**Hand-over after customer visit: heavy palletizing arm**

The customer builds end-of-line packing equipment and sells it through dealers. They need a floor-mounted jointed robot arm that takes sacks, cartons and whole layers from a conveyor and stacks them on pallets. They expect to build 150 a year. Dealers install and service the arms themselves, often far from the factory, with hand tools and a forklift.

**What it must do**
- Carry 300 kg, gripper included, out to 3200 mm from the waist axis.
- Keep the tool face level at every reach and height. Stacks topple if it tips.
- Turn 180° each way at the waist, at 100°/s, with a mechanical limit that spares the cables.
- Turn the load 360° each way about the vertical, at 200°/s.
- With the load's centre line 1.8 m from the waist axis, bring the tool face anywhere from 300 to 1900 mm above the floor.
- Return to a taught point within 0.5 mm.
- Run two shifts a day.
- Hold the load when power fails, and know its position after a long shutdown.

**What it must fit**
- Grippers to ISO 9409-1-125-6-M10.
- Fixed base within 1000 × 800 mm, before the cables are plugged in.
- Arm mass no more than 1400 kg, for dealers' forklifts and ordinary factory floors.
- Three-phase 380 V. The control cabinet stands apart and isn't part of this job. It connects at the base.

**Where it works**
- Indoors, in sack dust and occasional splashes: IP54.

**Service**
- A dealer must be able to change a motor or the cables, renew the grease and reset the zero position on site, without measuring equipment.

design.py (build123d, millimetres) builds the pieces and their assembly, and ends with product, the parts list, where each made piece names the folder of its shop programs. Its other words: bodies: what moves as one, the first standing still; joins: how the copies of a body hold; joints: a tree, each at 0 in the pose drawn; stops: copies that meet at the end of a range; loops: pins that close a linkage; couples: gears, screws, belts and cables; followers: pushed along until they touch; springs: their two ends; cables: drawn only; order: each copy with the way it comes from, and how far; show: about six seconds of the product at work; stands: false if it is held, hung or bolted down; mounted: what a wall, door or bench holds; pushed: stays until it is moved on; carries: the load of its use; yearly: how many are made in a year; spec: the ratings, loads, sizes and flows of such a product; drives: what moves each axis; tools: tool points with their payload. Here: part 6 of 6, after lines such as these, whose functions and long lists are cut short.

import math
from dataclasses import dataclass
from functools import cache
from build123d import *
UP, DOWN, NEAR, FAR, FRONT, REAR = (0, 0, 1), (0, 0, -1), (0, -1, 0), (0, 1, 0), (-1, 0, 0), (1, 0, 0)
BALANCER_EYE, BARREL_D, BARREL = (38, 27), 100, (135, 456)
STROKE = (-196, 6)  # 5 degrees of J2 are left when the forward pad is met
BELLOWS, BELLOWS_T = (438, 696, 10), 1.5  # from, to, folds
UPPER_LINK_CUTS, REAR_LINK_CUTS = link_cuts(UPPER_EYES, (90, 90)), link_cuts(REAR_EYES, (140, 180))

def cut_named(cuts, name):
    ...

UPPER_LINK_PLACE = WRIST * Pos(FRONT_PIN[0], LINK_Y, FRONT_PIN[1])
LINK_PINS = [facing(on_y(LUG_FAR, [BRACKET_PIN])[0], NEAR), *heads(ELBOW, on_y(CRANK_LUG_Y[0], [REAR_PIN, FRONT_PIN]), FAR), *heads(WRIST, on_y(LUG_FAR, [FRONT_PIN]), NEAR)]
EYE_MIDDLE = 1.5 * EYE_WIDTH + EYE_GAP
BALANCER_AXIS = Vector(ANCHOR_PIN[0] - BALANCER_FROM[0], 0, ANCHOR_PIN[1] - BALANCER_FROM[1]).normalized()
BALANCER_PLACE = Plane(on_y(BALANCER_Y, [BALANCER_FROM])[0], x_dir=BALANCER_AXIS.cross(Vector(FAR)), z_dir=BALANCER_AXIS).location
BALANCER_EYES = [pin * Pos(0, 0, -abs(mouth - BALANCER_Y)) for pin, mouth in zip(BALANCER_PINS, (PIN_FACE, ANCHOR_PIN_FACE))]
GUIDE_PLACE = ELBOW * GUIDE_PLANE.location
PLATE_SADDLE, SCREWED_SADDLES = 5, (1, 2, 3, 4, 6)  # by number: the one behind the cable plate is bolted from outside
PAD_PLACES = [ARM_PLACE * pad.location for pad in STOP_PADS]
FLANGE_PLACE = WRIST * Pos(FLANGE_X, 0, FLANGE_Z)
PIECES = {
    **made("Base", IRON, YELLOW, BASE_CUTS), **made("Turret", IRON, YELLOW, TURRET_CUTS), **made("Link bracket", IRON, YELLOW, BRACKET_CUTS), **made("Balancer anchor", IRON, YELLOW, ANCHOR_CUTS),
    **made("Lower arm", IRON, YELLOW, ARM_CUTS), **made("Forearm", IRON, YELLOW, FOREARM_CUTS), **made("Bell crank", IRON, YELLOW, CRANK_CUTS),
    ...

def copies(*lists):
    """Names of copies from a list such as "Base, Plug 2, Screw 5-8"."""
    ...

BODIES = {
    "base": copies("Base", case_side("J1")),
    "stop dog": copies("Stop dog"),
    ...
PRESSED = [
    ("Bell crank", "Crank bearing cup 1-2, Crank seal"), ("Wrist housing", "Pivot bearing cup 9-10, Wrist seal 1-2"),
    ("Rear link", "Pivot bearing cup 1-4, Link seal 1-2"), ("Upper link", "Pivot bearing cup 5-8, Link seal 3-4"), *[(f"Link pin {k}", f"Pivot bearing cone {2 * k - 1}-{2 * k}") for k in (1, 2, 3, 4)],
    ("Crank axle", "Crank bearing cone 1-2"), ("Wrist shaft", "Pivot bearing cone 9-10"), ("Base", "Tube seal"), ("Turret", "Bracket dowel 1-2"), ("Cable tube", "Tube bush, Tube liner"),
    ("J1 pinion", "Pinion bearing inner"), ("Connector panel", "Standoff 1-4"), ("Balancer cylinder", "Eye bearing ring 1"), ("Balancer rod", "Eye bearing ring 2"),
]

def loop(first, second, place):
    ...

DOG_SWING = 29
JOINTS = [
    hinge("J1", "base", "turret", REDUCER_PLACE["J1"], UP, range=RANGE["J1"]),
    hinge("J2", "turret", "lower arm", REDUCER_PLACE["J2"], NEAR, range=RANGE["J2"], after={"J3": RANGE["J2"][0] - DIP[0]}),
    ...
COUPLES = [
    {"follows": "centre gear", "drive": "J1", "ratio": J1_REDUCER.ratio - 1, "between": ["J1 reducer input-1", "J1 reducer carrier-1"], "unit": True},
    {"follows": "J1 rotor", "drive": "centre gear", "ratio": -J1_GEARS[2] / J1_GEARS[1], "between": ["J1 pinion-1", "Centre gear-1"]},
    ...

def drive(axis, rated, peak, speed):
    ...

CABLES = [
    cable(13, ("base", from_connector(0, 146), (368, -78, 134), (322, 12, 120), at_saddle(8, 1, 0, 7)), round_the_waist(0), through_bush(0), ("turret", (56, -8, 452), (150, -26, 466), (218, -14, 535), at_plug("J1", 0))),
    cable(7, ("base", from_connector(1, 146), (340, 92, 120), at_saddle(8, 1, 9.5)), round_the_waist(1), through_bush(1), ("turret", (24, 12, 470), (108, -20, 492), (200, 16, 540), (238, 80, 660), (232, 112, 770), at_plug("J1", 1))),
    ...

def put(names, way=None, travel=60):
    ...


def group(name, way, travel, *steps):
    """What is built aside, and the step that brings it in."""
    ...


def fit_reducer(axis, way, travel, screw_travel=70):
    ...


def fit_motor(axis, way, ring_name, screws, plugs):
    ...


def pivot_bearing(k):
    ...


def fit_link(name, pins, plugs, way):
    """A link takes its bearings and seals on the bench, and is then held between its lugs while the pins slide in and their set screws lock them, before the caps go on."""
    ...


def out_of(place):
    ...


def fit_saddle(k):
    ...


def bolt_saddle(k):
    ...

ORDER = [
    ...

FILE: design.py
    *group("panel", REAR, 80, put("Connector panel"), put("Standoff 1-4", FRONT, 20), put("Panel grommet", FRONT, 10), put("Battery board", REAR, 20), put("Board screw 1-4", REAR, 15),
           put("Battery hood, Hood gasket", REAR, 40), put("Hood screw 1-4", REAR, 45), put("Connector 1-2", REAR, 40),
           put("Connector screw 1-8", REAR, 35), put("Connector lever 1-4", REAR, 40), put("Earth bolt", FRONT, 35), put("Earth washer 1", REAR, 30), put("Earth nut 1", REAR, 30), put("Earth nut 2", REAR, 30)),
    put("Panel screw 1-8", REAR, 20),
    put("Stop dog", UP, 70), put("Dog screw", UP, 110),
    *fit_reducer("J1", UP, 100, 110), put("Centre gear", UP, 30), put("Centre gear screw 1-6", UP, 45),
    *group("turret", UP, 220, put("Turret"), put("Tube O-ring", DOWN, 70), put("Cable tube", DOWN, 100), put("Tube liner", DOWN, 40), put("Tube screw 1-4", DOWN, 60), put("Stop peg", DOWN, 60), put("Peg screw", DOWN, 110)),
    put("J1 output washer 1-12", UP, 550), put("J1 output screw 1-12", UP, 650), put("Grease plug 2", UP, 20), put("Tube bush", UP, 30),
    put("Bracket dowel 1-2", UP, 30), put("Link bracket", UP, 40), put("Bracket screw 1-3", UP, 60),
    *fit_motor("J1", UP, "Motor O-ring 1", "Motor screw 1-4", "Power plug 1, Small plug 1"),
    *fit_reducer("J2", NEAR, 400), *fit_motor("J2", FAR, "Motor O-ring 2", "Motor screw 5-8", "Power plug 2, Small plug 2"), put("Grease plug 3", FAR, 20),
    *group("lower arm", NEAR, 400, put("Lower arm"), *[step for k, pad in enumerate(PAD_PLACES, 1) for step in (put(f"Stop pad {k}", out_of(pad), 20), put(f"Pad screw {2 * k - 1}-{2 * k}", out_of(pad), 30))],
           put("Balancer spacer 1", NEAR, 140), put("Grease plug 4-5", NEAR, 20), put("Arm cover", NEAR, 20), put("Arm cover screw 1-4", NEAR, 15)),
    put("J2 outer screw 1-18", NEAR, 60), put("J2 inner screw 1-6", NEAR, 60),
    *group("balancer", BALANCER_AXIS, 900, put("Balancer cylinder, Balancer rod, Bellows, Bellows cuff"), {"put": copies("Large hose clip, Small hose clip"), "in_place": "opened"},
           put("Eye bearing ring 1, Eye bearing ball 1", NEAR, 50), put("Eye bearing ring 2, Eye bearing ball 2", NEAR, 50)),
    put("Balancer pin", NEAR, 160), put("Pin screw 1-4", NEAR, 20),
    *group("anchor", REAR, 120, put("Balancer anchor"), put("Balancer spacer 2", FAR, 110)), put("Anchor screw 1-4", REAR, 70), put("Anchor pin", FAR, 140), put("Pin screw 5-8", FAR, 20),
    *group("forearm", FAR, 120, put("Forearm"), *fit_reducer("J3", NEAR, 80), *fit_motor("J3", FAR, "Motor O-ring 3", "Motor screw 9-12", "Power plug 3, Small plug 3"), put("Grease plug 6", FAR, 20), put("Wall grommet", FAR, 20),
           *group("lead bracket", UP, 50, put("Lead bracket"), put("Grommet 1-2", FRONT, 10)), put("Guide screw 3-4", UP, 20)),
    put("J3 outer screw 1-18", NEAR, 80), put("J3 inner screw 1-6", NEAR, 80), put("Crank axle", NEAR, 40), put("Axle screw 1-8", NEAR, 45),
    *group("crank", NEAR, 130, put("Bell crank"), put("Crank bearing cup 2", NEAR, 60), put("Crank bearing cup 1, Crank bearing cone 1", FAR, 50), put("Crank seal", FAR, 20)),
    put("Crank bearing cone 2", NEAR, 60), put("Lock nut", NEAR, 30), put("Crank cover", NEAR, 20), put("Crank cover screw 1-6, Grease plug 9", NEAR, 20),
    *group("wrist", FRONT, 150, put("Wrist housing"), *fit_reducer("J4", DOWN, 60), *fit_motor("J4", UP, "J4 motor O-ring", "J4 motor screw 1-4", "J4 power plug, Small plug 4"), put("Grease plug 7", NEAR, 20),
           put("Case zero block", DOWN, 40), put("Case block screw", DOWN, 40), put("Tool flange", DOWN, 30), put("Flange screw 1-6", DOWN, 55), put("Grease plug 8", REAR, 20), put("Flange zero block", FRONT, 30), put("Flange block screw", FRONT, 30)),
    put("Wrist shaft", NEAR, 260), put("Shaft set screw", DOWN, 40),
    # both wrist bearings go in before either cover, so that an anvil backs the shaft's other end
    *[step for k, way in ((1, NEAR), (2, FAR)) for step in (put(f"Wrist seal {k}", way, 50), put(pivot_bearing(8 + k), way, 40))],
    *[step for k, way in ((1, NEAR), (2, FAR)) for step in (put(f"Wrist shim {k}", way, 20), put(f"Wrist cover {k}", way, 20), put(f"Wrist cover screw {4 * k - 3}-{4 * k}", way, 20))],
    *fit_link("Rear link", (1, 2), [put(f"Pivot plug {k}", way, 20) for k, (_, way) in enumerate(cut_named(REAR_LINK_CUTS, "grease plug"), 1)], REAR),
    *fit_link("Upper link", (3, 4), [put("Pivot plug 3-4", UP, 20)], UP),
    put("Conduit rail 1-2", NEAR, 20), *group("elbow bracket", NEAR, 120, put("Elbow bracket"), *bolt_saddle(1)),
    *group("cable plate", NEAR, 60, put("Cable plate"), put(f"Saddle {PLATE_SADDLE}", FAR, 20), put("Plate bolt 1-2", NEAR, 25), put("Plate nut 1-2", FAR, 15)), put("Plate screw 1-8", NEAR, 25),
    put("Conduit guide", out_of(GUIDE_PLACE), 20), put("Guide screw 1-2", out_of(GUIDE_PLACE), 20), *[step for k in SCREWED_SADDLES for step in fit_saddle(k)],
]

product = {
    "name": "Four-axis palletizing robot, 300 kg, 3200 mm",
    "yearly": 150,
    "pieces": PIECES,
    "bodies": BODIES,
    "joins": [*[[inner, copies(holder)[0], "press"] for holder, names in PRESSED for inner in copies(names)], ["Large hose clip-1", "Bellows cuff-1", "clamp"], ["Small hose clip-1", "Bellows-1", "clamp"]],
    "joints": JOINTS,
    "loops": [loop("rear link", "bell crank", LINK_PINS[1] * Pos(0, 0, EYE_MIDDLE)), loop("upper link", "wrist", UPPER_LINK_PLACE), loop("balancer barrel", "lower arm", BALANCER_EYES[0])],
    "couples": COUPLES,
    "followers": [{"joint": "dog", "between": ["Stop dog-1", "Stop peg-1"], "pushed": True}],
    "stops": [*[{"joint": "dog", "at": way * DOG_SWING, "between": ["Stop dog-1", "Base-1"]} for way in (-1, 1)], *[{"joint": "balancer stroke", "at": end, "between": ["Balancer cylinder-1", "Balancer rod-1"]} for end in STROKE]],
    "springs": [{"copy": "Bellows-1", "from": ["balancer rod", list(BALANCER_PLACE.position + BALANCER_AXIS * BELLOWS[1])], "to": ["balancer barrel", list(BALANCER_PLACE.position + BALANCER_AXIS * BARREL[1])]}],
    # With 300 kg, J2 bears 14.4 kN m at full stretch, of which the balancer takes 8.8; it holds 6.8 at most by itself.
    # The balancer, 202.5 beside J2's main bearings, tilts them by 10.5 kN m there; with J1's peak torque and the 58 kN of a quick stroke it is 18.7 of their 22.
    # J1's main bearings carry 18 kN m at full stretch, 23.6 in a lift or stop of 0.3 g, and 30 of their 34 at J2's peak torque.
    # J3 holds 5.4 with the forearm level, and less than its rating from a dip of 25 degrees on: the links take the wrist's overhang.
    "drives": [drive("J1", 3100, 7800, 100), drive("J2", 6900, 17500, 95), drive("J3", 4900, 12250, 100), drive("J4", 780, 1960, 200)],
    "tools": [{"on": "Tool flange-1", "at": list(FLANGE_PLACE.position), "payload_kg": 300}],
    "carries": [{"on": ["Tool flange-1"], "newtons": 2943}],
    "cables": CABLES,
    "order": ORDER,
    "show": [
        {"move": {"J1": -60, "J2": 10, "J3": -12}, "seconds": 1}, {"move": {"J2": 20, "J3": -30}, "seconds": 0.7}, {"move": {"J2": -15, "J3": -12}, "seconds": 0.9},
        {"move": {"J1": 125, "J4": 180}, "seconds": 2.2}, {"move": {"J2": 58, "J3": 40}, "seconds": 1.2}, {"move": {"J1": 0, "J2": 0, "J3": 0, "J4": 0}, "seconds": 1.6}],
    "stands": False,
    "mounted": ["Base-1"],
    "spec": {"grams": 1200000, "volts": 380, "ip": 54, "mates": [["Tool flange-1", "PCD 125"]]},
}
